**Kick-off: electric cargo drone that takes off vertically and flies on a wing**

Mountain-rescue bases and small clinics want to send medicine, samples and spare parts across valleys where the road takes an hour. They have a pad, two people and a plain workshop with hand tools and a bench drill. We plan 60 aircraft a year. Building one should cost us no more than about 15,000 euros.

**What it must do**
- Carry 5 kg. The largest single parcel is 220 x 110 x 70 mm, loaded from the side.
- Fly 15 km out, land, and fly 15 km back at about 25 m/s, with a fifth of the charge left.
- Fly with or without cargo, with no ballast to move.
- Stand 3.8 g in flight.
- Keep flying level when any one lift motor fails.
- Touch down on level paved pads at up to 0.8 m/s.
- Work in light rain.

**What it must fit**
- The bases already own battery packs and chargers: 44.4 V, 14 Ah, 256 x 105 x 77 mm, 3.6 kg each. Use these packs.
- Take-off mass with cargo stays below 30 kg, so that two people can lift it.
- The hangar door is 4.2 m wide, and the aircraft is carried through it ready to fly.
- For the road it goes on a trailer bed of 2.4 x 1.6 m. Wings may come off and ride on a rack, but only with hand tools.

**Safety on the pad**
- A handler must be able to stop every drive by hand while standing at least 1 m outside the nearest rotor's disc.

Processes and suppliers are open. Repairs at the bases will mean swapping parts, so keep that in mind.

**Design reasoning**

Positions: x runs forward from the fin feet, y left, z up from the ground, in mm.

**1. What the brief asks of the structure**

I aim at 23 kg empty, so 28 kg with cargo, or 275 N. At 3.8 g the aircraft pulls 28 x 9.81 x 3.8 = 1,044 N. Each outer wing's share, less its own weight, is 313 N at 600 mm outside the boom.

**2. Fixed rotors for lift, a separate pusher for cruise**

Tilting rotors would save motors, but every tilt joint and its actuator must work on every flight, and a base can't repair them with hand tools. Nothing tilts here.

Four lift rotors lose their balance when one stops. With eight, the other seven can share the 275 N. Throttling back the diagonally opposite one as well won't do: both turn the same way, and the remaining six would spin the aircraft. The worst loss is a nose motor. Lift, roll, pitch and yaw then balance with about 61 N from each fore motor and from the aft one on the failed side, 37 N from the other nose motor, and 16 N and 39 N from the fin motors on the failed and the sound side. At 57 N all eight give 456 N, 1.7 times the weight.

**3. Fitting eight discs round a wing**

- The rotors are 455 mm across, four along each boom, with the booms 425 mm from the centreline.
- The wing's 280 mm chord at the boom stands in the 311 mm gap between the fore and aft discs (766 - 455).
- The nose and fore discs are 30 mm apart.
- The rearmost rotor stands on the fin, 90 mm higher, and overlaps the aft one in plan. Level and clear of it, it would move about 190 mm back and pull the centre of lift to x 603. It is now at x 650, near the centre of gravity at x 671.
- The 400 mm pusher passes the aft discs by about 26 mm.

**4. Cargo under the balance point**

The two packs fill the fuselage ahead of and behind the spar. Cargo in the nose, 300 mm forward, would shift the balance by 5 x 300 / 28 = 54 mm, while the estimated neutral point is only 12 mm behind the centre of gravity. A belly pod centred at x 664 shifts it by under 2 mm when the cargo lies in its middle. Its door opening is 266 x 92 mm; the frames behind it leave 260 mm, and the liner of the open door leaves 80 mm of the height.

Through open hoops a load could slide on, and 5 kg lying 70 mm too far back puts the balance on the neutral point (5 x 70 / 28 = 12.5 mm). So each frame has a 3 mm web as an end stop; the two webs weigh 76 g. A shorter load is centred by foam blocks that come with the aircraft: 10, 20, 40 and 40 mm thick, a set for each end; they aren't in the model yet. They keep its middle within 10 mm of the pod's, and the shift at 5 x (7 + 10) / 28 = 3 mm.

**5. A foreplane that also holds the booms**

With both front rotors at full thrust and the rear ones idle, a boom twists about the main spar with 68 x (851 + 366) = 83 N·m. A bond on one round tube shouldn't take that alone. A tailplane would tie the booms to each other but not to the fuselage, because the pusher is in the way. A foreplane's spar, 628 mm ahead of the main one, takes the moment as 132 N. It is a 14 x 2 tube and bears 132 x 366 / 199 = 243 MPa. The foreplane is set at 3.5 degrees against the wing's 2.2, so that it stalls first.

**6. One undrilled spar**

The main spar is a 7075-T6 tube, 24 x 4, 1,360 long, through fuselage, booms and wing roots. At the fuselage's side plate it bears 313 x 966 / 1,089 = 278 MPa of 503. A 2 mm wall would bear 430.

Each outer wing slides over the spar's end and two 8 mm pins. One M4 bolt through the front pin locks it, so the spar needs no hole. A swept 18 x 2.5 tube carries on outward, joined to the spar by an aluminium rib. At the rib it bears about 280 MPa by estimate.

**7. Skins without laminating**

Carbon laminate would be lighter, but hand lay-up of some twenty large skins per aircraft doesn't fit the cost aim. The skins are thermoformed polycarbonate. This asks for open halves with draft and no undercuts, so fuselage and pod part down the middle, wings and booms along their sides. Such skins carry little alone:
- Fuselage: 1.5 mm skins on slotted plywood bulkheads and side plates. The plates stand 112 mm apart for the 105 mm packs.
- Outer wing: 0.8 mm skins bonded all over to a moulded foam core, so they can't buckle freely.

**8. Drives**

| Drive | Needs | Has |
|---|---|---|
| Lift, 57 N | about 1,050 W (65% rotor efficiency assumed) at 7,500 rpm = 1.34 N·m | 1.6 N·m peak |
| Lift, 61 N with a nose motor lost | 1.34 x 61 / 57 = 1.4 N·m | 1.5 N·m rated |
| Lift, hover at 34 N | about 0.8 N·m | 1.5 N·m rated |
| Pusher, 27.5 N at 25 m/s (glide ratio 10 and 70% propeller efficiency assumed) | 980 W at 7,000 rpm = 1.3 N·m | 1.5 N·m rated |
| Aileron, the largest surface, at full dynamic pressure | 383 Pa x 0.032 m² x 21 mm = 0.26 N·m | 0.8 N·m rated |

All motors drive directly on their own ball bearings. The eight lift motors are one type, as are the six servos.

The loss of a nose motor sizes the lift motors. One 29 mm high, of 235 g, is rated at 0.9 N·m and would be 0.5 N·m short. The 39 mm one, of 340 g, would carry the load at 1.43 of its rated 1.5 N·m, too close to count on with an assumed efficiency, and at its peak gives 57 x 1.6 / 1.34 = 68 N, which leaves 7 N for steering. The eight add 0.84 kg.

**9. Standing and landing**

Two rubber feet sit under the fins and one under a nose leg. Standing, the nose foot bears 275 x 670 / 1,207 = 153 N and each rear foot 61 N. At 0.8 m/s I estimate 250 N of drag on the nose foot: 250 x 184 / 159 = 289 MPa in its 12 x 3 tube.

A leg bonded into the belly couldn't be swapped at a base. So the leg's fairing, bonded to the tube, has a flange, which two M3 screws hold to the leg socket from below. The tube's top bears on the socket, so the aircraft's weight doesn't rest on the screws.

Longer legs would add mass and bending, so the pod hangs only about 12 mm above the ground. Its rubber skids take the hard part of a landing, by estimate 1.5 kN, through the rear pod frame into the fuselage.

**10. Power, leads and the stop**

- Nine motors at their peak draw about 8 x 33.5 + 44 = 312 A, through a 400 A latching switch.
- Each drive has a 60 A fuse, two 4 mm² cores and a data pair. The booms' looms run through the centre wing into open notches in the boom.
- A seven-contact plug mates as the wing slides on.
- The stop button is under the left wing tip. It breaks the main switch's hold line, as does taking that wing off. A loose contact in flight would do so too, so once airborne the switch must ignore that line, but never on the pad, even after a fault; how it tells the two apart has to be worked out.
- Drains in boom and fin let out rain that enters by the vented lids and the motor caps. 

**Making, for 60 a year**
- Skins: thermoformed and trimmed. The flat pod door is cut from sheet.
- Ribs, bulkheads, trays, firewall, horns: laser-cut.
- Formers, brackets, frames, wing roots, control surfaces: nylon powder printing. There is no tooling, and sleeves and ribs come in one piece. The 752 mm aileron is bonded from two lengths to fit a common powder bed.
- Spars and boom tubes: stock tube, sawn; only boom tubes and fin spars are drilled.
- Boom nodes: milled 7075-T6. Motor mounts: turned 6061-T6.
- Wing cores: moulded foam, with the grooves for tubes and leads opening downward.
- Feet: moulded rubber.
- Bought: motors, propellers, controllers, servos, avionics, plugs, hinges, screws.

**Assembly**
1. Slot and bond trays, bulkheads and side plates; fit boards, avionics and elevator servos.
2. Close the shells round firewall, arches and snout.
3. Push both spars through; build the nose leg and screw it on.
4. Slide on centre wing and foreplane.
5. Build each boom on its node, with the fin; bond it to the spars, or clamp it once the clamps are worked out.
6. Build the outer wings, slide them on and bolt them.
7. Plug in the drives; fit tail cowl and pod.
8. Strap in the packs, close the hatches, fit the propellers last.

Service: the lift motors' controllers lie under lids with two screws, and aileron and rudder servos come out on their covers.

**Check against the brief**
- 5 kg payload: met in hover thrust by calculation, 456 N against 284 N at the model's 29 kg, 1.6 times the weight.
- Parcel: met; 260 x 80 mm clear over the open door for 220 x 70 mm, and 145 mm across the pod for 110 mm.
- No ballast: not shown yet. The 12 mm margin rests on an estimated neutral point, and the fins' joints will move the balance back; both have to be worked out anew, and the balance weighed. With the cargo held in place the shift is under 2 mm with centred cargo, about 3 mm with a short load between its blocks and about 5 mm with the largest parcel pushed back to the rear frame. A short, heavy load without its blocks can still put the balance on the neutral point, so it must not fly without them.
- Take-off mass: not sure yet. I aim at 28 kg, but by rough densities the model's pieces weigh 24 kg empty, so 29 kg with cargo. Only 1 kg is left for the leads, the booms' clamps, the fins' bolted joints and those of foreplane and centre wing; to be weighed, and lightened if it reaches 30 kg. At 30 kg the loss of a nose motor would ask 61 x 30 / 28 = 65 N of three others, just above their rating.
- Hangar door: met, 3.8 m of 4.2 m.
- Trailer: met, 2.0 m over the discs and 1.36 m over the spar, on 2.4 x 1.6 m; one bolt per wing.
- Existing packs: met in voltage and size, 105 mm between plates 112 mm apart and 256 mm in a 259 mm bay. Whether they can give 156 A each at peak (312 / 2), and have plugs that fit, must be asked of the bases.
- Range: to be tested. Cruise takes about 390 Wh and four minutes of hover 350 Wh, together 740 of the 994 that leave a fifth of 1,243.
- 3.8 g: the main spar holds by calculation, at 30 kg with 278 x 30 / 28 = 298 of 503 MPa; the complete wing is to be load-tested.
- One motor out: not shown. With a nose motor lost, three others must give about 61 N at 1.43 N·m (1.34 x 61 / 57), and at the model's 29 kg 63 N at 1.49 N·m, with 5 N left for steering. Their rating is 1.5 N·m, and the sum assumes the rotor efficiency and leaves out the fin rotor's wash on the aft one. Thrust and torque have to be measured with both running; if the rating is passed, the motors must be stronger or the aircraft lighter. Control and heat are to be tested.
- Landing at 0.8 m/s: to be tested.
- Rain: to be tested.
- Stop button: its place is right, 1.2 m from the nearest disc; that it always cuts the drives on the pad is to be tested once the switch can ignore its line in flight.
- Swapping parts: met for outer wings, pod, nose leg, lift motors and their controllers, and aileron and rudder servos; missed for booms and fins, which are bonded, and for foreplane and centre wing, bonded too, for which a joint that comes apart has to be found. The fins must be bolted instead, without play, as each carries a rotor, and with plugs in their leads; the booms must be clamped to both spars. The grip and mass of these joints have to be worked out. The model that follows has neither them nor the main switch's way to tell flight from pad; all of these hold up its release.
- Cost: not costed; parts and hours have to be priced against the 15,000 euros before release. Formed skins, stock tube, printing without tools and repeated motors serve it.

Trade-offs I accept:
- The pod's skids touch at ordinary landings, and an upright pusher blade is only 23 mm above the ground. A blade that strikes can throw splinters, so the autopilot keeps the pusher stopped, blade level, whenever the range finder reads less than 3 m.
- The aft rotors work in the fin rotors' wash. What thrust that costs stays open until it is measured.
- Changing packs means undoing six hatch screws.

design.py (build123d, millimetres) builds the pieces and their assembly, and ends with product, the parts list, where each made piece names the folder of its shop programs. Its other words: bodies: what moves as one, the first standing still; joins: how the copies of a body hold; joints: a tree, each at 0 in the pose drawn; stops: copies that meet at the end of a range; loops: pins that close a linkage; cables: drawn only; order: each copy with the way it comes from, and how far; show: about six seconds of the product at work; beside: lies by the product; carries: the load of its use; yearly: how many are made in a year; spec: the ratings, loads, sizes and flows of such a product; drives: what moves each axis; tools: tool points with their payload; balances: it walks, flies, swims or balances. Part 1 of 5:

FILE: design.py
"""Electric VTOL cargo aeroplane: eight lift rotors on two booms, a foreplane, a pusher and a belly pod.

x points forward from the fin feet, y to the left, z up from the ground. Handed pieces take a side: LEFT or RIGHT.
"""

import math
from bisect import bisect
from functools import cache
from itertools import accumulate

from build123d import *


LEFT, RIGHT = 1, -1
SIDES = (LEFT, RIGHT)
GLUE, LEAD_IN = 0.15, 0.5  # bond line, chamfer at a bore's mouth
PRINT_WALL = 1.2

# Fuselage. Rows: x, belly, back, half width, fullness
FUSELAGE_ROWS = [
    (150, 196, 250, 27, 2), (180, 186, 261, 38, 2), (230, 175, 274, 53, 2.15), (300, 167, 283, 68, 2.45),
    (400, 162, 289, 80, 2.7), (570, 161, 296, 88, 2.8), (740, 162, 303, 90, 2.8), (915, 166, 310, 88, 2.8),
    (1100, 173, 314, 81, 2.7), (1230, 179, 314, 71, 2.6), (1310, 189, 313, 61, 2.5), (1390, 213, 311, 49, 2.4),
    (1460, 243, 308, 36, 2.3), (1548, 278, 304, 17, 2.1)]
SNOUT_ROUND = 24
FUSELAGE_WALL = 1.5
COWL_X, SNOUT_X = 200, 1538  # seams at the shells' ends
SEAM, END_SEAM, HATCH_CORNER = 0.6, 1.2, 2.6
PARTING = 0.09  # half the bond line between two formed halves
# Hatches: rear x, sill height there, front x, sill height there
HATCHES = {"main": (300, 260, 1085, 294), "nose": (1135, 299, 1362, 298)}
# Arches under them: hatch, the screws' x, how far the arch reaches back and forward from there, its depth
ARCHES = {"rear": ("main", 320, 32, 9, 3), "centre": ("main", 692, 8, 8, 5), "middle": ("main", 1065, 9, 45, 3), "nose": ("nose", 1155, 44.8, 9, 3), "snout": ("nose", 1342, 9, 32, 3)}
HATCH_SCREW_Y = {**dict.fromkeys(ARCHES, 30), "snout": 22}
# Coamings run along the sills from arch to arch, and a foam seal runs round each opening on them
COAMINGS = {"rear": ("rear", "centre"), "front": ("centre", "middle"), "nose": ("nose", "snout")}
COAMING_LAP, COAMING_DEEP, COAMING_EDGE = 8, 2.7, 0.8  # under the sill; inside the skin; the height of the blunt inner edge
SEAL, SEAL_ROOM, SEAL_OVER, SEAL_ENDS = 2, 1.4, (1, 6), (2, 10)  # thick, and squeezed; from and to over the sill; from and to inside each end
# Strips that lap the seam of the shells from inside: from x, to x, belly (-1) or back, half width
STRIP, STRIP_HALF, STRIP_RIB = 1.2, 12, 4
SEAM_STRIPS = {"tail keel": (217, 342, -1, 19), "rear keel": (348, 516, -1, STRIP_HALF), "middle keel": (538, 790, -1, STRIP_HALF), "front keel": (843, 1114, -1, STRIP_HALF),
               "leg keel": (1120, 1199, -1, STRIP_HALF), "nose keel": (1310, 1520, -1, STRIP_HALF), "tail deck": (217, 287, 1, STRIP_HALF), "nose deck": (1375, 1520, 1, STRIP_HALF)}

# Booms. Rows: x, underside, top, half width
BOOM_Y = 425
BOOM_Z, BOOM_PITCH = 237, 0.5  # the fairing's seam rises toward the nose
BOOM_X = 110  # the fin's tail cone ends and the fairing begins
BOOM_ROWS = [
    (100, 212.3, 261.5, 25.5), (160, 212.3, 263.5, 32), (220, 212.3, 265.5, 38), (258, 212.3, 264, 35), (300, 212.3, 261, 27),
    (345, 212.3, 260.5, 25), (420, 213, 261, 25), (520, 212.5, 263, 25), (620, 212, 266, 25), (690, 212.5, 266.5, 25), (770, 216, 267, 25),
    (870, 218, 268, 26), (935, 218, 269.5, 33), (986, 217.5, 271, 38), (1024, 218, 270, 35), (1070, 219, 269, 27),
    (1150, 219, 270, 25), (1235, 219, 272, 25), (1330, 219, 270, 25.5), (1400, 218, 272, 33), (1458, 217, 274, 39), (1535, 217, 274, 39)]
BOOM_NOSE, BOOM_FULL, BOOM_WALL = 56, 2.5, 1.2

# Fins. Rows: z, leading edge x
FIN_FOOT_Z, FIN_STRAKE_Z, FIN_TOP_Z = 26, 212, 320
FIN_TAIL_X, FIN_RAKE = -24, 23.4  # trailing edge at the foot, and its lean
FIN_ROWS = [(24, 36), (50, 47), (78, 66), (115, 98), (146, 141), (174, 195), (196, 257), (213, 322)]
PYLON_ROWS = [(BOOM_Z, -24), (FIN_TOP_Z, -54)]
FIN_HALF, FIN_WALL, FIN_STRIP, FIN_SOLE_Z = 10, 1, 9, 38  # thickness, the strip in the leading edge and the top of the frame's sole
CONE_ROWS = [(-74, 233, 241, 4, 2), (-40, 226, 248, 12, 2), (10, 219, 255, 19, 2.2), (60, 214.5, 259.5, 23, 2.4), (124, 211.7, 262.5, 27, 2.5)]
CAP_ROWS = [(-191, 329.5, 332.5, 1.5, 2), (-165, 322, 339, 11, 2), (-135, 313, 346, 24, 2.2), (-105, 307, 351, 35, 2.4), (-85, 305, 353, 38, 2.5), (-29, 305, 353, 38, 2.5)]
CAP_NOSE = 44

# Wing: the outer panel is laid out from its trailing edge at the boom
HALF_SPAN = 1900
WING_X, WING_Z, WING_CHORD = 471, 231, 280  # chord
WING_SWEEP, WING_DIHEDRAL, WING_INCIDENCE = 7.7, 1.35, 2.2
WING_TAPER = 0.135  # chord lost per mm of span
FOIL_UP, FOIL_DOWN = 0.08, 0.058  # of the chord
WING_WALL = 0.8
SKIN_FROM, SKIN_TO = 62, 1405
CORE_Y, CORE_TAIL, CORE_GLUE, CORE_DRAFT = (77, 1392), 17, 0.1, 2  # the foam core stops short of the trailing edge
# Root blend and tip. Rows: y, trailing edge x, leading edge x, height over and under the chord, rise
ROOT_ROWS = [(4, -22, 304, 25, 18.5, 0), (24, -8, 285, 23, 16.8, 0), (42, -6, 271, 22.1, 16, 0)]
TIP_ROWS = [(1435, -194, -112, 6.6, 4.8, 0.5), (1458, -197, -127, 5.6, 4, 2.5), (HALF_SPAN - BOOM_Y, -200, -150, 4, 2.8, 6.5)]
# Centre wing and foreplane. Rows: y, trailing edge x, leading edge x, height over and under the chord
CENTRE_ROWS = [(58, 425, 830, 35, 27), (92, 453, 795, 27.5, 20.5), (130, 466, 774, 24, 17.5), (200, 471, 763, 23, 16.5),
               (300, 471, 755, 22.5, 16.5), (375, 470, 752, 22.5, 16.5), (400, 464, 759, 23, 17), (421, 450, 776, 24.5, 18.5)]
# The foreplane is narrow, cambered and set steeper than the wing, so that it stalls first. The neutral point lies at x = 659 and the centre of gravity
# at x = 671, with or without cargo: a static margin of 6% of the mean chord. Plan form
CANARD_X, CANARD_Z, CANARD_INCIDENCE = 1178, 254, 3.5
CANARD_ROWS = [(30, 1168, 1304, 19, 9), (70, 1175, 1294, 16.5, 7), (110, 1178, 1288, 15.5, 6.5), (210, 1178, 1287, 15.5, 6.5),
               (310, 1178, 1286, 15.5, 6.5), (370, 1178, 1285, 13.5, 6.5), (420, 1175, 1288, 12, 7)]

# Cargo pod. Points round it: x and z at the seam, x and z of the flat side, fullness between them
POD_HALF, POD_WALL = 78, 1.5  # width
POD_POINTS = [
    (336, 106, 492, 96, 1.8), (353, 130, 495, 118, 1.8), (395, 148, 503, 134, 1.9), (455, 157, 525, 142, 2.6), (560, 158, 580, 143, 4),
    (660, 158, 660, 143, 4.5), (760, 158.5, 750, 143, 4.5), (840, 159, 805, 143, 4), (890, 152, 832, 136, 3), (918, 128, 843, 118, 2.6),
    (926, 94, 845, 92, 2.5), (914, 58, 840, 60, 2.6), (885, 31, 826, 38, 3), (835, 20, 798, 32, 4), (755, 17, 745, 31, 4.5),
    (660, 15, 660, 30, 4.5), (565, 13, 580, 29, 4), (497, 18, 528, 31, 2.6), (428, 41, 504, 46, 2), (362, 75, 494, 72, 1.8)]

POD_FRAMES, POD_FRAME_WIDE, POD_SCREW_Y, POD_SEAT_Z, POD_FLOOR_Z = {"rear": 527, "front": 801}, 14, 25, 153, 36
DOOR_X, DOOR_Z, DOOR_ROUND = (531, 797), (44, 136), 6  # the door's upper and front edges
DOOR_HINGES, HINGE_LEAF, HINGE_OUT = (546, 664, 782), 1.2, 2
RIVET_PITCH, RIVET_OFF = 9, 6.5
CATCH_X, CATCH_Z, CATCH_WIDE, CATCH_THICK, CATCH_SHOULDER = 524, 84, 11, 3.5, (4, 6)
CATCH_WASHER, CATCH_RECESS, CATCH_RECESS_D = 2, 0.6, 8.5  # the rubber washer's free thickness, and its seat in the catch
KEEPER_X, KEEPER_D = 545, 4  # the peg on which the shut catch rests
LINER_X, LINER_Z, LINER_DEEP, LINER_FLANGE = (550, 786), (62, 127), 8, 4
POD_STRIPS = {"tail": ("rear", -1, 0), "belly": ("rear", 1, -1), "roof": ("rear", 1, 1), "nose": ("front", 1, 0)}  # frame, way from it, lower or upper run only
POD_BEAM_Z, POD_INSERT_DEEP = 132, 10  # underside of the frames' top beams, and the inserts' blind holes in them
POD_STOP = 3  # the web in each frame that stops the cargo
SKID_D, SKID_THICK, SKID_Y = 20, 3, 22
LASHING_X, LASHING_Y = (599, 729), 42

# Lift drives. Stations: x, height of the motor's base, outward cant, the blades' angle on the left and right
MOUNT_TOP, MOUNT_FLANGE, MOUNT_D, MOUNT_BOSS, MOUNT_UNDER = 16.5, 3, 58, 34, 14.5
REAR_TUBE_Z, FRONT_TUBE_Z = 229, 235
STATIONS = {"nose": (1471, FRONT_TUBE_Z + MOUNT_TOP, 5, (10, -45)), "fore": (986, FRONT_TUBE_Z + MOUNT_TOP, 0, (0, 12)),
            "aft": (220, REAR_TUBE_Z + MOUNT_TOP, 0, (-15, -8)), "fin": (-78, 335.5, 5, (-25, 2))}
ROTOR_D, ROTOR_PITCH, ROTOR_HUB = 455, 155, 9
MOTOR_D, MOTOR_HIGH, MOTOR_CIRCLE, HUB_CIRCLE, MOTOR_HOLE = 60, 39, 50, 20, 64
MOTOR_SCREWS = [(a * MOTOR_CIRCLE / 8 ** 0.5, b * MOTOR_CIRCLE / 8 ** 0.5) for a in (1, -1) for b in (1, -1)]
CAP_SEAT, FIN_BOSS, FIN_BOSS_LONG, LEAD_X, LEAD_HOLE = 2, 28, 24.5, 22, 8.5

# Pusher drive; distances along its axis run aft from the firewall
PUSHER_Z, PUSHER_D, PUSHER_PITCH, PUSHER_ANGLE = 223, 400, 300, 90  # parked with its blade level
FIREWALL_X, FIREWALL, PUSHER_MOTOR_D, PUSHER_MOTOR_LONG, PUSHER_CIRCLE = 212, 4, 50, 42, 30
BACK_PLATE_AT, BACK_PLATE_LONG, BACK_PLATE_D, PUSHER_HUB = 64, 16, 47, 14
SPINNER_ROWS = [(0, 27), (13, 25), (33, 19.3), (58, 9.3), (81, 0.6)]  # from its base, radius
SPINNER_SCREW_AT, SPINNER_SEAT, PUSHER_LEAD_AT = 4.5, 25.2, 30
COWL_SCREW_X, COWL_SCREW_Y = 191, 27

# Spars, tubes and pins
SPAR_X, SPAR_Z, SPAR_D, SPAR_WALL, SPAR_HALF = 620, 244, 24, 4, 680
CANARD_SPAR_X, CANARD_SPAR_Z, CANARD_SPAR_D, CANARD_SPAR_WALL, CANARD_SPAR_HALF = 1248, 260, 14, 2, 433
SMALL_TUBE_D, LEG_WALL, FIN_SPAR_WALL = 12, 3, 2
BOOM_TUBE_D, BOOM_TUBE_WALL, REAR_TUBE_X, FRONT_TUBE_X = 24, 2.5, (62, 603), (637, 1490)
CROSS_PIN, CROSS_PIN_LONG = 3, 28  # sets the place and roll of what is bonded on a tube
BORE = BOOM_TUBE_D + 0.1
NODE_X, NODE_Z, NODE_HALF, NODE_CHAMFER, NODE_SHOULDER = (557, 683), (214.5, 259.5), 15, 7, 250
PINS, PIN_D, PIN_LONG = ((572, 233), (668, 235)), 8, 100
PIN_RIB = 4  # ties the rear pin's sleeve to the wing root's upper and lower walls
WING_LEAD, PLUG_D, PLUG_Y = (592, 248), 6.8, (430, 440, 470)  # the wing's connector: its socket's back, the mating face, its plug's back
WING_BOLT_Y, WING_BOLT_Z, WING_BOLT_HOLE = 468, (226, 259), 4.2  # the bolt passes through the front pin, and leaves the spar whole
WING_SPARS = {"inner": (18, 2.5, 32, 775), "outer": (12.7, 1.2, 700, 1116)}  # diameter, wall, from y, to y
WING_SPAR_LINE = ((238, 25, 2), (-62, 1112, -0.4))
JOINER_RIB_Y, JOINER_RIB, JOINER_RIB_X = 247, 4, (100, 198)
FIN_SPAR, HEAD_PIN_Z = ((13, 0, 34), (-80.5, 0, 331)), 323
FIN_PIN_X, FOOT_X, FOOT_SOCKET = 96, 11, 10
DRAIN_D, DRAIN_AHEAD, DRAIN_Z, OUTLET_D, OUTLET_X = 4, 11, (29, 150), 3, -8  # rain runs down ahead of the fin's spar, back through the sole and out behind the foot
BOOM_DRAIN_X = 545  # rain that enters by the lid behind the node leaves through the boom's keel
FOOT_ROWS = [(0, 1, 4.5, 3), (3, 3, 10, 5), (9, 7, 16, 7), (17, 10.5, 20.5, 8.2), (FIN_FOOT_Z, 12, 22.5, 8.7)]  # z, x, half length, half width
LEG_X, LEG_SCREW_Y, LEG_FLANGE = 1218, 14, 3
FORMERS = {"tail": 118, "aft": 405, "fore": 820, "canard": 1170, "nose": 1320}
FORMER_LONG, NOSE_BLOCK_X, NOSE_SCREW_X = 10, 1504, 1512
CONTROLLERS = {"nose": 1380, "fore": 880, "aft": 335, "fin": 455}
SADDLE_TOP, SADDLE_RING, CONTROLLER_SCREWS, PUSHER_CONTROLLER_X = 15, 26, ((27, 8), (-27, -8)), 268

# Control surfaces
FLAP_CHORD, FLAP_NOSE, FLAP_ROD = 42, 7, 3
FLAP_WALL, FLAP_LAND = 1, 8  # the surfaces are hollow, and bear on short lands
EYE_GAP, END_GAP, AILERON_GAP = 0.4, 0.8, 2  # beside the aileron's middle eye; at the ends of rudder and elevator; at the aileron's, for its growth with heat
AILERON_Y, AILERON_LONG, AILERON_HORN_AT = 345, 752, 150
ELEVATOR_Y, ELEVATOR_LONG, ELEVATOR_Z = 120, 245, 260
ELEVATOR_ROD, ELEVATOR_FLAT, ELEVATOR_ROD_Y, ELEVATOR_PIN_Y = 6, 2.5, (68, 145), (357, 377)
RUDDER_Z, RUDDER_LONG, RUDDER_CHORD, RUDDER_NOSE, RUDDER_HORN_AT, RUDDER_WIRE = 107, 207, 24, 6, 108, 2
HORN, HORN_THICK, HORN_TAB = 20, 2, (8, 19)
AILERON_LINK, RUDDER_LINK, RUDDER_LINK_DROP = 70, 118, 51
SERVO_X, SERVO_THICK, SERVO_DEEP, SERVO_LUG, SERVO_SCREWS, ARM_AT = (-28, 8), 15, 30, 8, (-31.5, 11.5), 4
# The ribs that carry the aileron's hinge eyes, along its hinge
RIB = 3
RIBS = {"inner": -AILERON_GAP - RIB / 2, "middle": AILERON_LONG / 2, "end": AILERON_LONG + AILERON_GAP + RIB / 2}
WEB_X, EYE, RIB_LONG, WEB_PAST = 8.5, 4.5, 22, 11

# Flush service covers over the boom's controllers and the aileron and rudder servos
COVER_GAP, FLUSH_SEAT, FLUSH_HEAD = 0.4, 2.9, 7  # seam; from a countersunk head's top to the cover's seat; the head's recess
LID, LID_ROUND, LID_THICK, LID_SEAT, LID_SCREWS = (42, 14), 6, 2, 27, ((35, -7), (-35, 7))  # half sizes; the seat's height over the tube's axis
SERVO_WINDOW = [(-47, -33), (27, -33), (27, -8), (10, 8), (-47, 8)]  # in the servo's XZ
SERVO_SEAT, SERVO_COVER_SCREWS = 6.2, ((-41, -14), (21, -14))

# Inside the fuselage
PLY, TRAY = 4, 3
BULKHEADS = {"tail": (343, 252), "middle": (838, 262), "front": (1115, 290), "leg": (1260, 290)}  # rear face, top
SIDE_Y, HALVING_Z = 56, 238
SIDE_OUTLINE = [(337, 198), (1022, 198), (1271, 224), (1271, 276), (1100, 278), (600, 278), (337, 249)]
SIDE_WINDOWS = [(375, 490, 212, 242), (643, 712, 234, 267), (752, 832, 214, 250), (865, 1085, 218, 260), (1128, 1175, 226, 254)]
TRAY_HALF, TRAY_WIDE_HALF, TRAY_TONGUE, BATTERY_TRAY_Z, AVIONICS_TRAY_Z = 40, 53, 24, 184, 220
BATTERY, BATTERY_X, BATTERY_STOP_X, PACK_LEAD = (256, 105, 77), (477, 983), 606, (-118, 25)
SPARE_AT, SPARE_ANGLE = (1050, -82), 6
ROOT_WINDOWS = [(556, 604, 225, 253), (638, 700, 232, 256)]
AIR_INLETS = [(PUSHER_CONTROLLER_X + x, 9) for x in (-27, 0, 27)]  # a key reaches the pusher controller's bolts through them
AIR_WINDOW = (44, 34)  # in the tray under that controller: the inlets' air strikes its base and rises along both its sides
STANDOFF, BOARD, BOARD_CORNER = 12, 2, 3
POWER_BOARD, POWER_BOARD_X, POWER_BOARD_HOLES = (110, 106), 693, (100, 66)
SUPPLY_BOARD, SUPPLY_BOARD_X, SUPPLY_BOARD_HOLES, DRIVER_HOLE = (84, 106), 794, (74, 94), 10
# Sockets on the boards' left halves, from each board's middle; the right halves mirror them
DRIVE_SOCKETS = {"fore": (-44, 46), "nose": (-24, 46), "aft": (-4, 46), "fin": (16, 46)}
CAN_SOCKET, PACK_SOCKET, PUSHER_SOCKET, PUSHER_CAN = (13.6, -12), (43, 14), (-39, 0), (-47, -20)  # the first from its drive's socket
SERVO_SOCKETS = {"rudder": (-25, 48), "aileron": (-12, 48), "lamp": (-1, 48), "stop": (8, 48), "elevator": (20, 48)}  # the stop button's on the left only
PILOT_SOCKET, FEED_SOCKETS, LINK_SOCKETS = (37, 29), ((44, 46), (-33, 0)), ((42, -46), (-14, 0))  # the pairs: on the power board, on the supply board
# Plugs: length, width, the socket's height, and the height when mated
CONNECTORS = {"drive": (15.6, 8.2, 16, 28), "pack": (27, 14, 20, 38)}
SWITCH, SWITCH_X, BLADE_X, BLADE_SLOT = (44, 40, 22), 8, 14, (3, 26)  # on the power board, with a blade for each pole
PIN_HOLES = {"drive": (3.6, 4.5), "pusher": (3.6, 2.7), "pack": (6.5, 7)}  # from a socket's middle to its two pins, and their holes
# Boxes on the avionics tray: x, y, length, width, height
BOXES = {"Radio": (1252, -18, 50, 32, 14), "Airspeed sensor": (1250, 22, 30, 20, 12), "Satellite receiver": (1346, 0, 44, 44, 16)}
AUTOPILOT, AUTOPILOT_X, DAMPER = (90, 44, 22), 1172, 4
FINDER_X, FINDER, FINDER_Z, FINDER_EAR, LENS_Y, LENS_HOLE, HOOD_Z = 1296, (24, 42), 195, 26, 10, 15, 172
BUTTON_AT, BUTTON_D, BUTTON_DEEP = (-141, 1418, -5), 12, 8.5  # the stop button, under the left wing tip
PITOT_Z, PITOT_X = 291, (1518, 1598)
STATIC_AT, STATIC_NIPPLE = 55, ((0, 1.5, 7.5), (0, 6, 0))  # the probe's static holes and their nipple, from its rear end


# ---------------------------------------------------------------- Sculpted bodies

def section(x, y0, y1, z0, z1, n, slope):
    """The outline across X at x: y0 to y1 wide at z = 0, z0 to z1 high, of fullness n. Both halves lean in by slope, the draft."""
    y, half, edges = (y0 + y1) / 2, (y1 - y0) / 2, []
    for high in (z1, z0):
        lean = min(slope * abs(high), 0.6 * half)
        turns = [k * math.pi / 200 for k in range(201)]
        rise = [abs(math.sin(t)) ** (2 / n) if 0 < k < 200 else 0 for k, t in enumerate(turns)]
        fine = [(x, y + (half - lean * r) * math.copysign(abs(math.cos(t)) ** (2 / n), math.cos(t)), high * r) for t, r in zip(turns, rise)]
        points, step = spaced(fine, 12)
        ways = [Vector(0, -lean, way * high).normalized() * step for way in (1, -1)]
        edges.append(Edge.make_spline(points, ways, parameters=list(range(13)), scale=False))
    return Wire(edges)


def spaced(fine, count):
    """Points at even steps along a fine polyline, and the step."""
    run = [0, *accumulate(math.dist(a, b) for a, b in zip(fine, fine[1:]))]
    spots = [(bisect(run, s := run[-1] * k / count) - 1, s) for k in range(1, count)]
    inner = [[p + (q - p) * (s - run[i]) / (run[i + 1] - run[i]) for p, q in zip(fine[i], fine[i + 1])] for i, s in spots]
    return [Vector(*p) for p in (fine[0], *inner, fine[-1])], run[-1] / count


def flowing(rows, places, s):
    """The row at s, on curves that pass through the rows at their places and never overshoot them."""
    rates = [[(v - u) / (q - p) for u, v in zip(a, b)] for a, b, p, q in zip(rows, rows[1:], places, places[1:])]
    slopes = [rates[0], *([2 * p * q / (p + q) if p * q > 0 else 0 for p, q in zip(a, b)] for a, b in zip(rates, rates[1:])), rates[-1]]
    k = min(max(bisect(places, s) - 1, 0), len(rows) - 2)
    h = places[k + 1] - places[k]
    t = (s - places[k]) / h
    return [(1 + 2 * t) * (1 - t) ** 2 * a + t * (1 - t) ** 2 * h * p + t * t * (3 - 2 * t) * b + t * t * (t - 1) * h * q
            for a, b, p, q in zip(rows[k], rows[k + 1], slopes[k], slopes[k + 1])]


def row_at(rows, x):
    return flowing(rows, [r[0] for r in rows], x)


def walled(rows, x, wall):
    """The row (x, y0, y1, z0, z1, n) at x, drawn in by a wall that is measured square to the surface."""
    r, a, b = row_at(rows, x), row_at(rows, x - 1), row_at(rows, x + 1)
    return [x, *(r[i] + wall * math.hypot(1, (b[i] - a[i]) / 2) * (1 if i % 2 else -1) for i in range(1, 5)), r[5]]


def body(rows, at, wall=0.0, nose=0, step=30, span=None, draft=1.5):
    """A smooth solid along X through rows (x, y0, y1, z0, z1, n), parted at z = 0 of the plane at.
    wall: the room inside; nose: a round front end of that depth; span: only that length."""
    x0, x1 = span or (rows[0][0], rows[-1][0])
    nose = nose if x1 == rows[-1][0] else 0
    x1 -= nose
    count = max(round((x1 - x0) / step), 4)
    laid = [walled(rows, x0 + (x1 - x0) * k / count, wall) for k in range(count + 1)]
    if nose:
        for angle in (20, 38, 54, 68, 79, 86):
            x, y0, y1, z0, z1, n = walled(rows, x1 + (nose - wall) * math.sin(math.radians(angle)), wall)
            f, y = math.cos(math.radians(angle)), (y0 + y1) / 2
            laid.append((x, y + (y0 - y) * f, y + (y1 - y) * f, z0 * f, z1 * f, n))
    return Solid.make_loft([at * section(*r, math.tan(math.radians(draft))) for r in laid])


def upright(rows):
    """Rows (x, bottom, top, half width, n) for a body that is parted down its middle."""
    return [(x, low, high, -half, half, n) for x, low, high, half, n in rows]


def block(x0, x1, y0, y1, z0, z1):
    return Solid.make_box(abs(x1 - x0), abs(y1 - y0), abs(z1 - z0), Plane((min(x0, x1), min(y0, y1), min(z0, z1))))


def rod(d, a, b):
    a, b = Vector(a), Vector(b)
    return Solid.make_cylinder(d / 2, (b - a).length, Plane(a, z_dir=b - a))


def bore(d, a, b, lead_in=LEAD_IN):
    """The room of a bore from a to b, with a lead-in at each mouth."""
    a, b = Vector(a), Vector(b)
    r, long = d / 2, (b - a).length
    outline = Face(Wire.make_polygon([(x, 0, z) for x, z in ((0, 0), (r + lead_in, 0), (r, lead_in), (r, long - lead_in), (r + lead_in, long), (0, long))]))
    return Solid.revolve(outline, 360, Axis.Z).moved(Location(Plane(a, z_dir=b - a)))


FUSELAGE = upright(FUSELAGE_ROWS)
BOOM_AT = Pos(0, 0, BOOM_Z) * Rot(0, -BOOM_PITCH, 0)  # the fairing's own frame, seen from the boom's
BOOM = [(x, -half, half, low - (seam := BOOM_Z + x * math.tan(math.radians(BOOM_PITCH))), high - seam, BOOM_FULL) for x, low, high, half in BOOM_ROWS]


@cache
def fuselage(wall=0.0, span=None):
    return body(FUSELAGE, Plane.XZ, wall, SNOUT_ROUND, step=25, span=span)


@cache
def boom(wall=0.0, span=None, at=Plane(BOOM_AT)):
    return body(BOOM, at, wall, BOOM_NOSE, step=18, span=span)


def cap(wall=0.0, span=None):
    return body(upright(CAP_ROWS), Plane.XZ, wall, CAP_NOSE, step=13, span=span, draft=0)


def foil_height(u):
    """The aerofoil's height at u of the chord from its nose; 1 at the crest."""
    return 2.6 * math.sqrt(max(u, 0)) * (1 - u)


def foil_side(chord, high, edge, wall=0.0, cut=0.0):
    """Points (distance from the trailing edge, height) on one face of an aerofoil with a blunt trailing edge, drawn in by wall and shortened by cut."""
    shares = [(1 - cut / chord) * (k / 14) ** 2 for k in range(15)]
    face = lambda u: Vector(chord * (1 - u), high * foil_height(u) + edge * u)
    normal = lambda u: (face(max(u - 1e-4, 0)) - face(u + 1e-4)).normalized().rotate(Axis.Z, 90) if u else Vector(1, 0)
    return [face(u) - normal(u) * wall for u in shares]


def foil(y, x0, x1, up, down, z, incidence, wall=0.0):
    """A wing section at y from the trailing edge (x0, z) to the leading edge x1; with wall, the room inside it."""
    rise, cut = math.tan(math.radians(incidence)), 9 * wall if wall > 0 else wall
    faces = []
    for high, way in ((up, 1), (down, -1)):
        points = foil_side(x1 - x0, high, 0.8, wall, cut)
        points[-1] = Vector(cut, max(points[-1].Y, 0.3))
        faces.append([Vector(x0 + p.X, y, z + p.X * rise + way * p.Y) for p in points])
    round_nose = faces[0][::-1] + faces[1][1:]
    return Wire([Edge.make_spline(round_nose, parameters=list(range(len(round_nose)))), Edge.make_line(faces[1][-1], faces[0][-1])])


def panel(rows, x, z, incidence, wall=0.0, span=None):
    """A wing panel along Y through rows (y, trailing edge, leading edge, up, down); its chord line passes through (x, z)."""
    y0, y1 = span or (rows[0][0], rows[-1][0])
    count = max(round((y1 - y0) / 22), 4)
    laid = [row_at(rows, y0 + (y1 - y0) * k / count) for k in range(count + 1)]
    return Solid.make_loft([foil(*r, z + (r[1] - x) * math.tan(math.radians(incidence)), incidence, wall) for r in laid])


def wing_at(side):
    """The outer wing's own frame: origin on the trailing edge, chord along X, span along Y."""
    return Pos(WING_X, side * BOOM_Y, WING_Z) * Rot(side * WING_DIHEDRAL, 0, 0) * Rot(0, -WING_INCIDENCE, 0)


def wing_row(y):
    """Trailing edge, leading edge and the heights over and under the chord, y out from the boom."""
    tail, chord = -y * math.tan(math.radians(WING_SWEEP)), WING_CHORD - WING_TAPER * y
    return y, tail, tail + chord, FOIL_UP * chord, FOIL_DOWN * chord


def fin_tail(z):
    return FIN_TAIL_X - (z - FIN_FOOT_Z) * math.tan(math.radians(FIN_RAKE)) + max(0, 56 - z) ** 2 / 110


def fin_section(z, nose, wall, lean):
    """A fin section at height z: a wedge from the trailing edge to the crest, and an elliptic nose. lean: the leading edge's slope."""
    tail = fin_tail(z)
    crest = tail + row_at([(20, 27), (60, 42), (110, 52), (BOOM_Z, 60), (320, 58)], z)[1]
    half, edge = FIN_HALF - wall - max(0, 60 - z) / 30, FIN_WALL + 0.4 - wall
    tail, nose = tail + wall * 1.1, nose - 1.1 * wall * math.hypot(1, lean)
    slim = wall * min(lean, 1) ** 2  # keeps the wall even where the edge is swept
    edges = [Edge.make_line((tail, -edge, z), (tail, edge, z))]
    for way in (1, -1):
        edges.append(Edge.make_bezier((tail, way * edge, z), (tail + (crest - tail) * 0.72, way * half, z), (crest, way * half, z)))
        edges.append(Edge.make_bezier((crest, way * half, z), (crest + (nose - crest) * 0.55, way * (half + slim / 4), z), (nose, way * (half * 0.55 - 0.9 * slim), z), (nose, 0, z)))
    return Wire(edges)


def fin_blade(wall=0.0):
    """The fin from its foot to the boom's axis; the strake's leading edge runs out under the boom."""
    rows = [*FIN_ROWS, (BOOM_Z, 420)]
    low = rows[0][0] - 3 * bool(wall)
    heights = [low + (BOOM_Z - low) * k / 14 for k in range(15)]
    return Solid.make_loft([fin_section(z, row_at(rows, z)[1], wall, row_at(rows, z + 0.5)[1] - row_at(rows, z - 0.5)[1]) for z in heights])


def pylon(wall, top):
    return Solid.make_loft([fin_section(z, row_at(PYLON_ROWS, z)[1], wall, 0.4) for z in (BOOM_Z, top)], ruled=True)


@cache
def fin(wall=0.0):
    """Blade, pylon and the boom's tail cone as one body, or with wall the room inside them."""
    cone = body(upright(CONE_ROWS), Plane.XZ, 0.9 * wall, step=20, span=(CONE_ROWS[0][0] + 6 * wall, CONE_ROWS[-1][0] + 2 * wall))
    return fin_blade(wall).fuse(pylon(wall, FIN_TOP_Z + 4 + 4 * wall)).fuse(cone)


@cache
def pod_half(side, wall=0.0):
    """One half of the pod from its seam to its flat side, or with wall the room inside it."""
    ribs = []
    for before, (x, z, flat_x, flat_z, n), after in zip(POD_POINTS[-1:] + POD_POINTS, POD_POINTS, POD_POINTS[1:] + POD_POINTS[:1]):
        along = Vector(after[0] - x, after[1] - z).normalized() + Vector(x - before[0], z - before[1]).normalized()
        rim = Vector(x, z) + along.normalized().rotate(Axis.Z, -90) * wall
        turns = [math.pi / 2 * (1 - math.cos(math.pi * k / 200)) / 2 for k in range(201)]
        shares = [(abs(math.cos(t)) ** (2 / n) * (1 - 0.1 * math.sin(t) ** (2 / n)) if k < 200 else 0, math.sin(t) ** (2 / n)) for k, t in enumerate(turns)]
        fine = [(flat_x + (rim.X - flat_x) * c, side * (POD_HALF - wall) * s, flat_z + (rim.Y - flat_z) * c) for c, s in shares]
        ribs.append(spaced(fine, 16)[0])
    steps = [0, *accumulate(math.dist(a[:2], b[:2]) ** 0.5 for a, b in zip(POD_POINTS, POD_POINTS[1:] + POD_POINTS[:1]))]
    return Solid.make_loft([Wire([Edge.make_spline(list(ring), periodic=True, parameters=steps)]) for ring in zip(*ribs)])


@cache
def blade(radius, root, widest, pitch, hand, thick):
    """One propeller blade along +X about the Z axis. hand 1 pushes toward +Z when it turns anticlockwise."""
    plan = [(0.0, 0.55, 0.55), (0.08, 0.66, 0.5), (0.18, 0.9, 0.36), (0.3, 1, 0.26), (0.5, 0.9, 0.2), (0.7, 0.72, 0.16), (0.87, 0.52, 0.13), (1, 0.26, 0.11)]
    wires = []
    for k in range(17):
        share, width, depth = row_at(plan, k / 16)
        r = root + (radius - root) * share
        twist = min(math.degrees(math.atan(pitch / (2 * math.pi * r))), 2 + 130 * share)
        chord, deep = hand * widest * width, thick * depth * 1.4
        tail, nose = (0, -0.6 * chord, 0), (0, 0.4 * chord, 0)
        faces = [Edge.make_bezier(tail, (0, -0.1 * chord, high), (0, 0.4 * chord, high * 1.2), nose) for high in (0.65 * deep, -0.5 * deep)]
        wires.append(Pos(r, 0, 0) * Rot(hand * twist, 0, 0) * Wire(faces))
    return Solid.make_loft(wires)


# ---------------------------------------------------------------- Frames and small helpers

UP = (Align.CENTER, Align.CENTER, Align.MIN)
DOWN = (Align.CENTER, Align.CENTER, Align.MAX)


def frame(origin, z_dir, x_dir=None):
    return Location(Plane(origin, x_dir=x_dir, z_dir=z_dir))


def across(v):
    return Vector(v.X, -v.Y, v.Z)


def both(*places):
    """Places on the left, followed by their images on the right."""
    planes = [Plane(p) for p in places]
    return [*places, *(frame(across(p.origin), across(p.z_dir), across(p.x_dir)) for p in planes)]


def handed(make):
    """A piece that is drawn for the left, and mirrored for the right."""
    left = cache(make)

    def piece(side, *args):
        with BuildPart() as part:
            add(left(*args))
            if side == RIGHT:
                mirror(about=Plane.XZ, mode=Mode.REPLACE)
        return part.part
    return piece


def point(place, x=0.0, y=0.0, z=0.0):
    return (place * Pos(x, y, z)).position


def way(place, x=0.0, y=0.0, z=1.0):
    return (point(place, x, y, z) - place.position).normalized()


def prism(outline, y0, y1):
    """A solid from y0 to y1 with an outline of (x, z) points."""
    return Solid.extrude(Face(Wire.make_polygon([(x, y0, z) for x, z in outline])), (0, y1 - y0, 0))


def bar(a, b, wide, half=40):
    """A flat bar between two (x, z) points, right across y."""
    a, b = Vector(a), Vector(b)
    n = (b - a).normalized().rotate(Axis.Z, 90) * wide / 2
    return prism([(p.X, p.Y) for p in (a + n, b + n, b - n, a - n)], -half, half)


def rect(x0, x1, y0, y1, radius=0.0):
    face = Face(Wire.make_polygon([(x0, y0), (x1, y0), (x1, y1), (x0, y1)]))
    return face.fillet_2d(radius, face.vertices()) if radius else face


def corners(length, width):
    return [(a * length / 2, b * width / 2) for a in (1, -1) for b in (1, -1)]


def fuselage_point(x, y, up=1):
    _, low, high, _, half, n = row_at(FUSELAGE, x)
    r = abs(y) / half
    return Vector(x, y, (low + high) / 2 + up * ((high - low) / 2 - math.tan(math.radians(1.5)) * half * r) * (1 - r ** n) ** (1 / n))


def on_fuselage(x, y, up=1):
    """A place on the fuselage's back or belly, with its Z square to the skin."""
    along, side = fuselage_point(x + 1, y, up) - fuselage_point(x - 1, y, up), fuselage_point(x, y + 1, up) - fuselage_point(x, y - 1, up)
    return frame(fuselage_point(x, y, up), along.cross(side) * up)


def fuselage_outline(x0, x1):
    """The (y, z) outline of a flat frame between x0 and x1 that is bonded inside the shells."""
    x = min((x0, x1), key=lambda v: row_at(FUSELAGE, v)[2] - row_at(FUSELAGE, v)[1] + row_at(FUSELAGE, v)[4])
    r = walled(FUSELAGE, x, FUSELAGE_WALL + GLUE)
    return Plane.YZ.offset(x).to_local_coords(Face(Plane.XZ * section(*r, math.tan(math.radians(1.5)))))


def sill(hatch):
    """The frame of a hatch's sill, and the hatch's length."""
    x0, z0, x1, z1 = HATCHES[hatch]
    return Pos(x0, 0, z0) * Rot(0, -math.degrees(math.atan2(z1 - z0, x1 - x0)), 0), math.hypot(x1 - x0, z1 - z0)


def hatch_screws(arch):
    return [on_fuselage(ARCHES[arch][1], s * HATCH_SCREW_Y[arch]) for s in SIDES]


def tube_z(x):
    return REAR_TUBE_Z if x < SPAR_X else FRONT_TUBE_Z


def motor_at(station):
    """A lift motor's base in the left boom's frame. Boom motors are canted about their tube."""
    x, z, cant, _ = STATIONS[station]
    lift = MOUNT_TOP * (station != "fin")
    return Pos(x, 0, z - lift) * Rot(-cant, 0, 0) * Pos(0, 0, lift)


def boom_top(x):
    return row_at(BOOM_ROWS, x)[2]


def nose_screw():
    """The place of the upper fairing's foremost screw, square to the boom's round nose."""
    high, turn = walled(BOOM, NOSE_SCREW_X, 0)[4], math.asin(1 - (BOOM[-1][0] - NOSE_SCREW_X) / BOOM_NOSE)
    return BOOM_AT * frame((NOSE_SCREW_X, 0, high * math.cos(turn)), (math.sin(turn) / BOOM_NOSE, 0, math.cos(turn) / high), (0, 1, 0))


def fin_spar_point(z):
    a, b = map(Vector, FIN_SPAR)
    return a + (b - a) * (z - a.Z) / (b.Z - a.Z)


COWL_SCREWS = [on_fuselage(COWL_SCREW_X, s * COWL_SCREW_Y, up) for up in (1, -1) for s in SIDES]
LEG_SCREWS = [on_fuselage(LEG_X, s * LEG_SCREW_Y, -1) for s in SIDES]
ON_BOOM = Pos(0, BOOM_Y, 0)
WING_AT = wing_at(LEFT)
PUSHER_AT = frame((FIREWALL_X, 0, PUSHER_Z), (-1, 0, 0), (0, 0, 1))
PUSHER_TURNED = PUSHER_AT * Rot(0, 0, PUSHER_ANGLE)
# The aileron's frame in the wing's: Y along the hinge, X forward
AILERON_AT = Pos(wing_row(AILERON_Y)[1] + FLAP_CHORD / math.cos(math.radians(WING_SWEEP)), AILERON_Y, 1) * Rot(0, 0, WING_SWEEP)
AILERON_DROOP, ELEVATOR_DROOP = math.degrees(1 / FLAP_CHORD), math.degrees((ELEVATOR_Z - CANARD_Z) / FLAP_CHORD)
AILERON_SERVO = AILERON_AT * frame((AILERON_LINK, AILERON_HORN_AT - ARM_AT, 0), (0, 1, 0), (1, 0, 0))
ELEVATOR_X = CANARD_X + FLAP_CHORD
ELEVATOR_SERVO = frame((ELEVATOR_X, SIDE_Y + SERVO_LUG - 2, ELEVATOR_Z), (0, 1, 0), (1, 0, 0))  # its lugs lie on the side plate's inner face
ELEVATOR_AT = Pos(ELEVATOR_X, ELEVATOR_Y, ELEVATOR_Z) * Rot(0, -ELEVATOR_DROOP, 0) * Rot(-90, 0, 0)
# The rudder's frame in the boom's: Z up the hinge, X forward
RUDDER_AT = Pos(fin_tail(RUDDER_Z) + RUDDER_CHORD / math.cos(math.radians(FIN_RAKE)), 0, RUDDER_Z) * Rot(0, -FIN_RAKE, 0)
RUDDER_SERVO = RUDDER_AT * Pos(RUDDER_LINK, 0, RUDDER_HORN_AT - ARM_AT - RUDDER_LINK_DROP)
# Notches in the rim of the left lower fairing's inner wall, into which the looms are laid: x, and the way along the boom
BOOM_ENTRIES = {"fin": (547, -1), "aft": (517, -1), "fore": (698, 1), "nose": (732, 1)}
BOOM_WALL_Y, ENTRY_D, ENTRY_DROP = 24.3, 13, 4.7
# Where cross pins stand in a boom's tubes
PINNED_X = {**{f"{name} former": x for name, x in FORMERS.items()}, **{f"{name} saddle": x - SADDLE_RING for name, x in CONTROLLERS.items()}, "bracket": CANARD_SPAR_X}


def entry_z(name):
    return point(BOOM_AT, BOOM_ENTRIES[name][0]).Z - ENTRY_DROP


# ---------------------------------------------------------------- Fuselage

def hatch_notch(hatch):
    """A hatch's opening, seen from the side."""
    at, long = sill(hatch)
    return at * Plane.XZ.location * rect(0, long, 0, 60, HATCH_CORNER)


SPACER_D, SPACER_BORE, COUPLER_D = 12, 5.5, 12
SHELL_HOLES = [(SPAR_X, SPAR_Z, SPAR_D + 1), (CANARD_SPAR_X, CANARD_SPAR_Z, CANARD_SPAR_D + 1), (ELEVATOR_X, ELEVATOR_Z, COUPLER_D + 3)]
# Holes in the belly for the pod's spacers, the leg, the range finder and cooling air: x, y, diameter
BELLY_HOLES = [*((x, POD_SCREW_Y, SPACER_D + 1) for x in POD_FRAMES.values()), (LEG_X, 0, SMALL_TUBE_D + 1), (LEG_X, LEG_SCREW_Y, 3.8), (FINDER_X, LENS_Y, LENS_HOLE), *((x, y, 10) for x, y in AIR_INLETS)]


def belly_drillings():
    return [(fuselage_point(x, y, -1) - (0, 0, 5), fuselage_point(x, y, -1) + (0, 0, 12), d) for x, y, d in BELLY_HOLES]


@handed
def make_shell():
    with BuildPart() as shell:
        add(fuselage())
        add(block(COWL_X, SNOUT_X, PARTING, 120, 100, 400), mode=Mode.INTERSECT)
        add(fuselage(FUSELAGE_WALL), mode=Mode.SUBTRACT)
        add([Solid.extrude(hatch_notch(hatch), (0, 100, 0)) for hatch in HATCHES], mode=Mode.SUBTRACT)
        with BuildSketch(Plane.XZ):
            for window in ROOT_WINDOWS:
                add(rect(*window, 6))
            for x, z, d in SHELL_HOLES:
                with Locations((x, z)):
                    Circle(d / 2)
        extrude(amount=-100, mode=Mode.SUBTRACT)
        add([rod(d, a, b) for a, b, d in belly_drillings()], mode=Mode.SUBTRACT)
    return shell.part


def hatch_body(hatch, wall):
    """The fuselage round a hatch, in the frame of its sill."""
    x0, _, x1, _ = HATCHES[hatch]
    return body(FUSELAGE, Plane(sill(hatch)[0].inverse() * Location(Plane.XZ)), wall, step=25, span=(x0 - 20 - 10 * wall, x1 + 20 + 10 * wall))


def hatch_drillings(hatch):
    screws = [sill(hatch)[0].inverse() * s for arch in ARCHES if ARCHES[arch][0] == hatch for s in hatch_screws(arch)]
    return [(point(s, z=3), point(s, z=-4), 3.4) for s in screws]


def make_hatch(hatch):
    long = sill(hatch)[1]
    with BuildPart() as cover:
        add(hatch_body(hatch, 0))
        add(block(END_SEAM, long - END_SEAM, -100, 100, SEAM, 80), mode=Mode.INTERSECT)
        add(hatch_body(hatch, FUSELAGE_WALL), mode=Mode.SUBTRACT)
        add([rod(d, a, b) for a, b, d in hatch_drillings(hatch)], mode=Mode.SUBTRACT)
    return cover.part


def seal_zone(hatch, grow=0.0):
    """Holds the band round a hatch's opening in which its seal lies."""
    at, long = sill(hatch)
    band = block(SEAL_ENDS[0] - grow, long - SEAL_ENDS[0] + grow, -100, 100, SEAL_OVER[0] - grow, 80)
    return band.cut(block(SEAL_ENDS[1] + grow, long - SEAL_ENDS[1] - grow, -110, 110, SEAL_OVER[1] + grow, 90)).moved(at)


def seal_bed(hatch, x0, x1):
    """The recess for a hatch's seal between x0 and x1."""
    return (seal_zone(hatch, 0.3) & block(x0 - 1, x1 + 1, -100, 100, 200, 400)).cut(fuselage(FUSELAGE_WALL + SEAL_ROOM, (x0 - 7, x1 + 7)))


def arch_ends(name):
    _, x, back, forward, _ = ARCHES[name]
    return x - back, x + forward


def make_arch(name):
    """A ledge under a hatch, with two screw bosses and a bed for the seal."""
    hatch, x, _, _, deep = ARCHES[name]
    (x0, x1), z = arch_ends(name), point(sill(hatch)[0], x - HATCHES[hatch][0]).Z
    screws = hatch_screws(name)
    room = fuselage(FUSELAGE_WALL + deep, (x0 - 9, x1 + 9)).cut(*(rod(10, point(s, z=2), point(s, z=-8.5)) for s in screws))
    with BuildPart() as arch:
        add(fuselage(FUSELAGE_WALL + 0.1, (x0 - 5, x1 + 5)))
        add(block(x0, x1, -100, 100, z - COAMING_LAP, 400), mode=Mode.INTERSECT)
        add(room, mode=Mode.SUBTRACT)
        add(seal_bed(hatch, x0, x1), mode=Mode.SUBTRACT)
        add([rod(4, point(s), point(s, z=-10)) for s in screws], mode=Mode.SUBTRACT)
    return arch.part


@handed
def make_coaming(name):
    """Is bonded inside a sill, and stands up under the hatch's edge with the seal."""
    rear, front = COAMINGS[name]
    hatch, x0, x1 = ARCHES[rear][0], arch_ends(rear)[1] + GLUE, arch_ends(front)[0] - GLUE
    at, room = sill(hatch)[0], fuselage(FUSELAGE_WALL + COAMING_DEEP, (x0 - 4, x1 + 4))
    mouth = (room & rect(-50, 900, -100, 100).moved(at * Pos(0, 0, SEAL_OVER[1] - COAMING_EDGE))).face()
    with BuildPart() as rail:
        add(fuselage(FUSELAGE_WALL + 0.1, (x0, x1)))
        add(block(0, 900, 0, 100, -COAMING_LAP, SEAL_OVER[1]).moved(at), mode=Mode.INTERSECT)
        add(room, mode=Mode.SUBTRACT)
        add(Solid.extrude(mouth, (0, 0, 3)).moved(Pos(0, 0.05, -0.1)), mode=Mode.SUBTRACT)
        add(seal_bed(hatch, x0, x1), mode=Mode.SUBTRACT)
    return rail.part


def make_seam_strip(name):
    x0, x1, up, half = SEAM_STRIPS[name]
    with BuildPart() as strip:
        add(fuselage(FUSELAGE_WALL + 0.1))
        add(prism([*((x, sum(row_at(FUSELAGE, x)[1:3]) / 2) for x in (x0, x1)), *((x, 240 + 120 * up) for x in (x1, x0))], -half, half), mode=Mode.INTERSECT)
        add(fuselage(FUSELAGE_WALL + 0.1 + STRIP), mode=Mode.SUBTRACT)
        if name == "tail keel":
            add([rod(11, (x, s * y, 150), (x, s * y, 200)) for x, y in AIR_INLETS for s in SIDES], mode=Mode.SUBTRACT)
    return strip.part


def make_bulkhead(name):
    """Lies flat: its X is the aircraft's y, its Y the aircraft's z."""
    x, top = BULKHEADS[name]
    half = TRAY_HALF + 0.1
    windows = {"tail": [(half, BATTERY_TRAY_Z, 240)], "middle": [(half, BATTERY_TRAY_Z, 248)], "leg": [(half, AVIONICS_TRAY_Z, 272)],
               "front": [(TRAY_TONGUE + 0.1, BATTERY_TRAY_Z, 208), (half, AVIONICS_TRAY_Z, 272)]}[name]
    with BuildPart() as plate:
        with BuildSketch():
            add(fuselage_outline(x, x + PLY))
            add(rect(-100, 100, top, 400), mode=Mode.SUBTRACT)
            for y, z0, z1 in windows:
                add(rect(-y, y, z0, z1), mode=Mode.SUBTRACT)
            for s in SIDES:  # halving slots for the side plates, and cable ducts outside them
                add(rect(*sorted((s * (SIDE_Y - 0.1), s * (SIDE_Y + TRAY + 0.1))), HALVING_Z, 400), mode=Mode.SUBTRACT)
                if name in ("middle", "front"):
                    add(rect(s * 68 - 4.5, s * 68 + 4.5, 226, 248, 4), mode=Mode.SUBTRACT)
            if name == "tail":  # for the pusher's loom
                add(rect(-8, 8, BATTERY_TRAY_Z - 11.5, BATTERY_TRAY_Z + 5, 3), mode=Mode.SUBTRACT)
        extrude(amount=PLY)
    return plate.part


def make_side_plate():
    """Carries both spars and an elevator servo. Lies flat: its Y is the aircraft's z."""
    with BuildPart() as plate:
        with BuildSketch():
            Polygon(*SIDE_OUTLINE, align=None)
            for x, _ in BULKHEADS.values():
                add(rect(x - 0.1, x + PLY + 0.1, 150, HALVING_Z), mode=Mode.SUBTRACT)
            for window in SIDE_WINDOWS:
                add(rect(*window, 7), mode=Mode.SUBTRACT)
            add(rect(ELEVATOR_X + SERVO_X[0] - 0.3, ELEVATOR_X + SERVO_X[1] + 0.3, ELEVATOR_Z - SERVO_THICK / 2 - 0.3, ELEVATOR_Z + SERVO_THICK / 2 + 0.3), mode=Mode.SUBTRACT)
            for x, z, d in ((SPAR_X, SPAR_Z, SPAR_D + 0.2), (CANARD_SPAR_X, CANARD_SPAR_Z, CANARD_SPAR_D + 0.2), *((ELEVATOR_X + s, ELEVATOR_Z, 2.2) for s in SERVO_SCREWS)):
                with Locations((x, z)):
                    Circle(d / 2, mode=Mode.SUBTRACT)
        extrude(amount=TRAY)
    return plate.part


POWER_POSTS = [(POWER_BOARD_X + x, y) for x, y in corners(*POWER_BOARD_HOLES)]
SUPPLY_POSTS = [(SUPPLY_BOARD_X + x, y) for x, y in corners(*SUPPLY_BOARD_HOLES)]
POD_SCREWS = [(x, s * POD_SCREW_Y) for x in POD_FRAMES.values() for s in SIDES]
FINDER_SCREWS = [(FINDER_X, s * FINDER_EAR) for s in SIDES]

def make_battery_tray():
    front, wide = BULKHEADS["front"][0] - 0.1, (SUPPLY_BOARD_X - SUPPLY_BOARD[0] / 2, BULKHEADS["middle"][0] - 0.1)
    side = [(234, 20), (320, TRAY_HALF), (wide[0] - 14, TRAY_HALF), *((x, TRAY_WIDE_HALF) for x in wide), (wide[1], TRAY_HALF), (front, TRAY_HALF),
            (front, TRAY_TONGUE), (front + PLY + 4, TRAY_TONGUE)]
    with BuildPart() as tray:
        with BuildSketch():
            Polygon(*((x, -y) for x, y in side), *side[::-1], align=None)
            with Locations(*POWER_POSTS, *SUPPLY_POSTS):
                Circle(1.7, mode=Mode.SUBTRACT)
            with Locations(*POD_SCREWS):
                Circle(5.5, mode=Mode.SUBTRACT)
            with Locations(*((PUSHER_CONTROLLER_X + x, y) for x, y in CONTROLLER_SCREWS)):
                Circle(1.1, mode=Mode.SUBTRACT)
            with Locations((PUSHER_CONTROLLER_X, 0)):
                RectangleRounded(*AIR_WINDOW, 5, mode=Mode.SUBTRACT)
            for window in ((304, 340, -7, 7), (596, 634, -8, 8), (370, 450, -24, 24), (870, 950, -24, 24), (1010, 1090, -24, 24)):
                add(rect(*window, 5), mode=Mode.SUBTRACT)
            for s in SIDES:
                add(rect(BATTERY_STOP_X - 0.1, BATTERY_STOP_X + TRAY + 0.1, s * 24 - 8.1, s * 24 + 8.1), mode=Mode.SUBTRACT)
        extrude(amount=TRAY)
    return tray.part


def make_battery_stop():
    with BuildPart() as stop:
        with BuildSketch():
            Polygon((-TRAY_HALF, 0), (TRAY_HALF, 0), (TRAY_HALF - 12, 18), (12 - TRAY_HALF, 18), align=None)
            for s in SIDES:
                add(rect(s * 24 - 8, s * 24 + 8, -TRAY, 0))
            SlotOverall(18, 8, mode=Mode.SUBTRACT)  # for the pusher's loom
        extrude(amount=TRAY)
    return stop.part


def make_avionics_tray():
    rear = BULKHEADS["front"][0]
    with BuildPart() as tray:
        with BuildSketch():
            Polygon((rear, -TRAY_HALF), (1306, -TRAY_HALF), (1372, -23), (1372, 23), (1306, TRAY_HALF), (rear, TRAY_HALF), align=None)
            with Locations(*FINDER_SCREWS):
                Circle(1.1, mode=Mode.SUBTRACT)
            with Locations((FINDER_X, 0)):
                RectangleRounded(FINDER[0] + 0.6, FINDER[1] + 0.6, 8, mode=Mode.SUBTRACT)
            add(rect(AUTOPILOT_X - 25, AUTOPILOT_X + 25, -20, 20, 8), mode=Mode.SUBTRACT)
        extrude(amount=TRAY)
    return tray.part


def make_firewall():
    """Lies flat like a bulkhead."""
    with BuildPart() as plate:
        with BuildSketch():
            add(fuselage_outline(FIREWALL_X, FIREWALL_X + FIREWALL))
            with Locations((0, PUSHER_Z)):
                Circle(6, mode=Mode.SUBTRACT)
                with PolarLocations(PUSHER_CIRCLE / 2, 4, 45):
                    Circle(2.25, mode=Mode.SUBTRACT)
                with PolarLocations(PUSHER_LEAD_AT, 8):  # cooling air and the motor's leads
                    Circle(8, mode=Mode.SUBTRACT)
        extrude(amount=FIREWALL)
    return plate.part


def make_cowl_ring():
    x0, x1 = COWL_SCREW_X - 7, FIREWALL_X - GLUE
    with BuildPart() as ring:
        add(fuselage(FUSELAGE_WALL + 0.1, (x0, x1)))
        add(fuselage(FUSELAGE_WALL + 5.5, (x0 - 3, x1 + 3)), mode=Mode.SUBTRACT)
        add([rod(4, point(s), point(s, z=-9)) for s in COWL_SCREWS], mode=Mode.SUBTRACT)
    return ring.part


def make_tail_cowl():
    x0, x1 = FUSELAGE[0][0], COWL_X - SEAM
    with BuildPart() as cowl:
        add(fuselage(0, (x0, x1)))
        add(fuselage(FUSELAGE_WALL, (x0 - 2, x1 + 2)), mode=Mode.SUBTRACT)
        add([rod(3.4, point(s, z=3), point(s, z=-4)) for s in COWL_SCREWS], mode=Mode.SUBTRACT)
        with BuildSketch(Plane.XY.offset(170)):  # air outlets underneath
            with Locations((168, 0)), GridLocations(1, 10, 1, 3):
                SlotOverall(22, 5)
        extrude(amount=34, mode=Mode.SUBTRACT)
    return cowl.part


def make_snout():
    """The nose's tip, with a spigot into the shells; it holds the pitot tube."""
    with BuildPart() as tip:
        add(fuselage())
        add(block(SNOUT_X + 0.3, 1600, -40, 40, 250, 330), mode=Mode.INTERSECT)
        add(rod(14, (SNOUT_X - 6, 0, PITOT_Z), (SNOUT_X + 2, 0, PITOT_Z)))
        add(fuselage(FUSELAGE_WALL + GLUE) & block(SNOUT_X - 8, SNOUT_X - 0.5, -40, 40, 250, 330))
        add(rod(5.2, (SNOUT_X - 20, 0, PITOT_Z), (1600, 0, PITOT_Z)), mode=Mode.SUBTRACT)
    return tip.part


SPACER_TOP = 170
SCREW_SEAT_Z = 180
CHEEK_TOP = {"rear": 228, "front": 211}


def make_hard_point(name):
    """A floor beam under the tray, from which the pod hangs."""
    x, cheek = POD_FRAMES[name], SIDE_Y + TRAY + 0.1
    with BuildPart() as beam:
        add(fuselage(FUSELAGE_WALL + GLUE, (x - 14, x + 14)))
        add(block(x - 10, x + 10, -cheek - 5, cheek + 5, 150, CHEEK_TOP[name]), mode=Mode.INTERSECT)
        add(block(x - 20, x + 20, -cheek, cheek, BATTERY_TRAY_Z - 0.1, CHEEK_TOP[name] + 1), mode=Mode.SUBTRACT)
        add(block(x - 20, x + 20, -12, 12, 171, 190), mode=Mode.SUBTRACT)
        for s in SIDES:
            add([rod(d, (x, s * POD_SCREW_Y, z0), (x, s * POD_SCREW_Y, z1)) for d, z0, z1 in ((SPACER_D + 0.2, 150, SPACER_TOP), (5.5, 160, 190), (10, SCREW_SEAT_Z, 190))], mode=Mode.SUBTRACT)
    return beam.part


LEG_TOP = AVIONICS_TRAY_Z - 5


def make_leg_socket():
    """Its two pads lead the leg's bending into the belly and the avionics tray."""
    front = BULKHEADS["leg"][0] - 0.1
    with BuildPart() as socket:
        add(rod(22, (LEG_X, 0, 170), (LEG_X, 0, AVIONICS_TRAY_Z - 0.1)))
        add(block(LEG_X, front, -2.5, 2.5, 170, AVIONICS_TRAY_Z - 0.1))
        add(block(front - 4, front, -26, 26, 170, AVIONICS_TRAY_Z - 4))
        add([block(LEG_X - 18, front, -20, 20, *z) for z in ((170, 188), (AVIONICS_TRAY_Z - 4, AVIONICS_TRAY_Z - 0.1))])
        add(fuselage(FUSELAGE_WALL + GLUE, (LEG_X - 30, front + 10)), mode=Mode.INTERSECT)
        add(rod(SMALL_TUBE_D + 0.2, (LEG_X, 0, 160), (LEG_X, 0, LEG_TOP)), mode=Mode.SUBTRACT)
        add([rod(4, point(s), point(s, z=-8)) for s in LEG_SCREWS], mode=Mode.SUBTRACT)
    return socket.part


def make_leg_fairing():
    rows = [(FIN_FOOT_Z + 0.2, 22, 8.7), (55, 17, 8), (85, 15.5, 7.6), (140, 15.5, 7.6), (190, 16, 7.6)]
    with BuildPart() as fairing:
        for k in range(9):
            z, long, wide = row_at(rows, rows[0][0] + (rows[-1][0] - rows[0][0]) * k / 8)
            with BuildSketch(Plane((LEG_X, 0, z))):
                Ellipse(long, wide)
        loft()
        # The flange by which the leg is screwed on
        add(fuselage(-LEG_FLANGE - 0.1, (LEG_X - 40, LEG_X + 40)) & Solid.extrude(rect(LEG_X - 12, LEG_X + 12, -19, 19, 6), (0, 0, 200)))
        add(fuselage(-0.1, (LEG_X - 40, LEG_X + 40)), mode=Mode.SUBTRACT)
        add([rod(3.4, point(s, z=8), point(s, z=-4)) for s in LEG_SCREWS], mode=Mode.SUBTRACT)
        add(rod(SMALL_TUBE_D + 0.2, (LEG_X, 0, 0), (LEG_X, 0, 200)), mode=Mode.SUBTRACT)
    return fairing.part
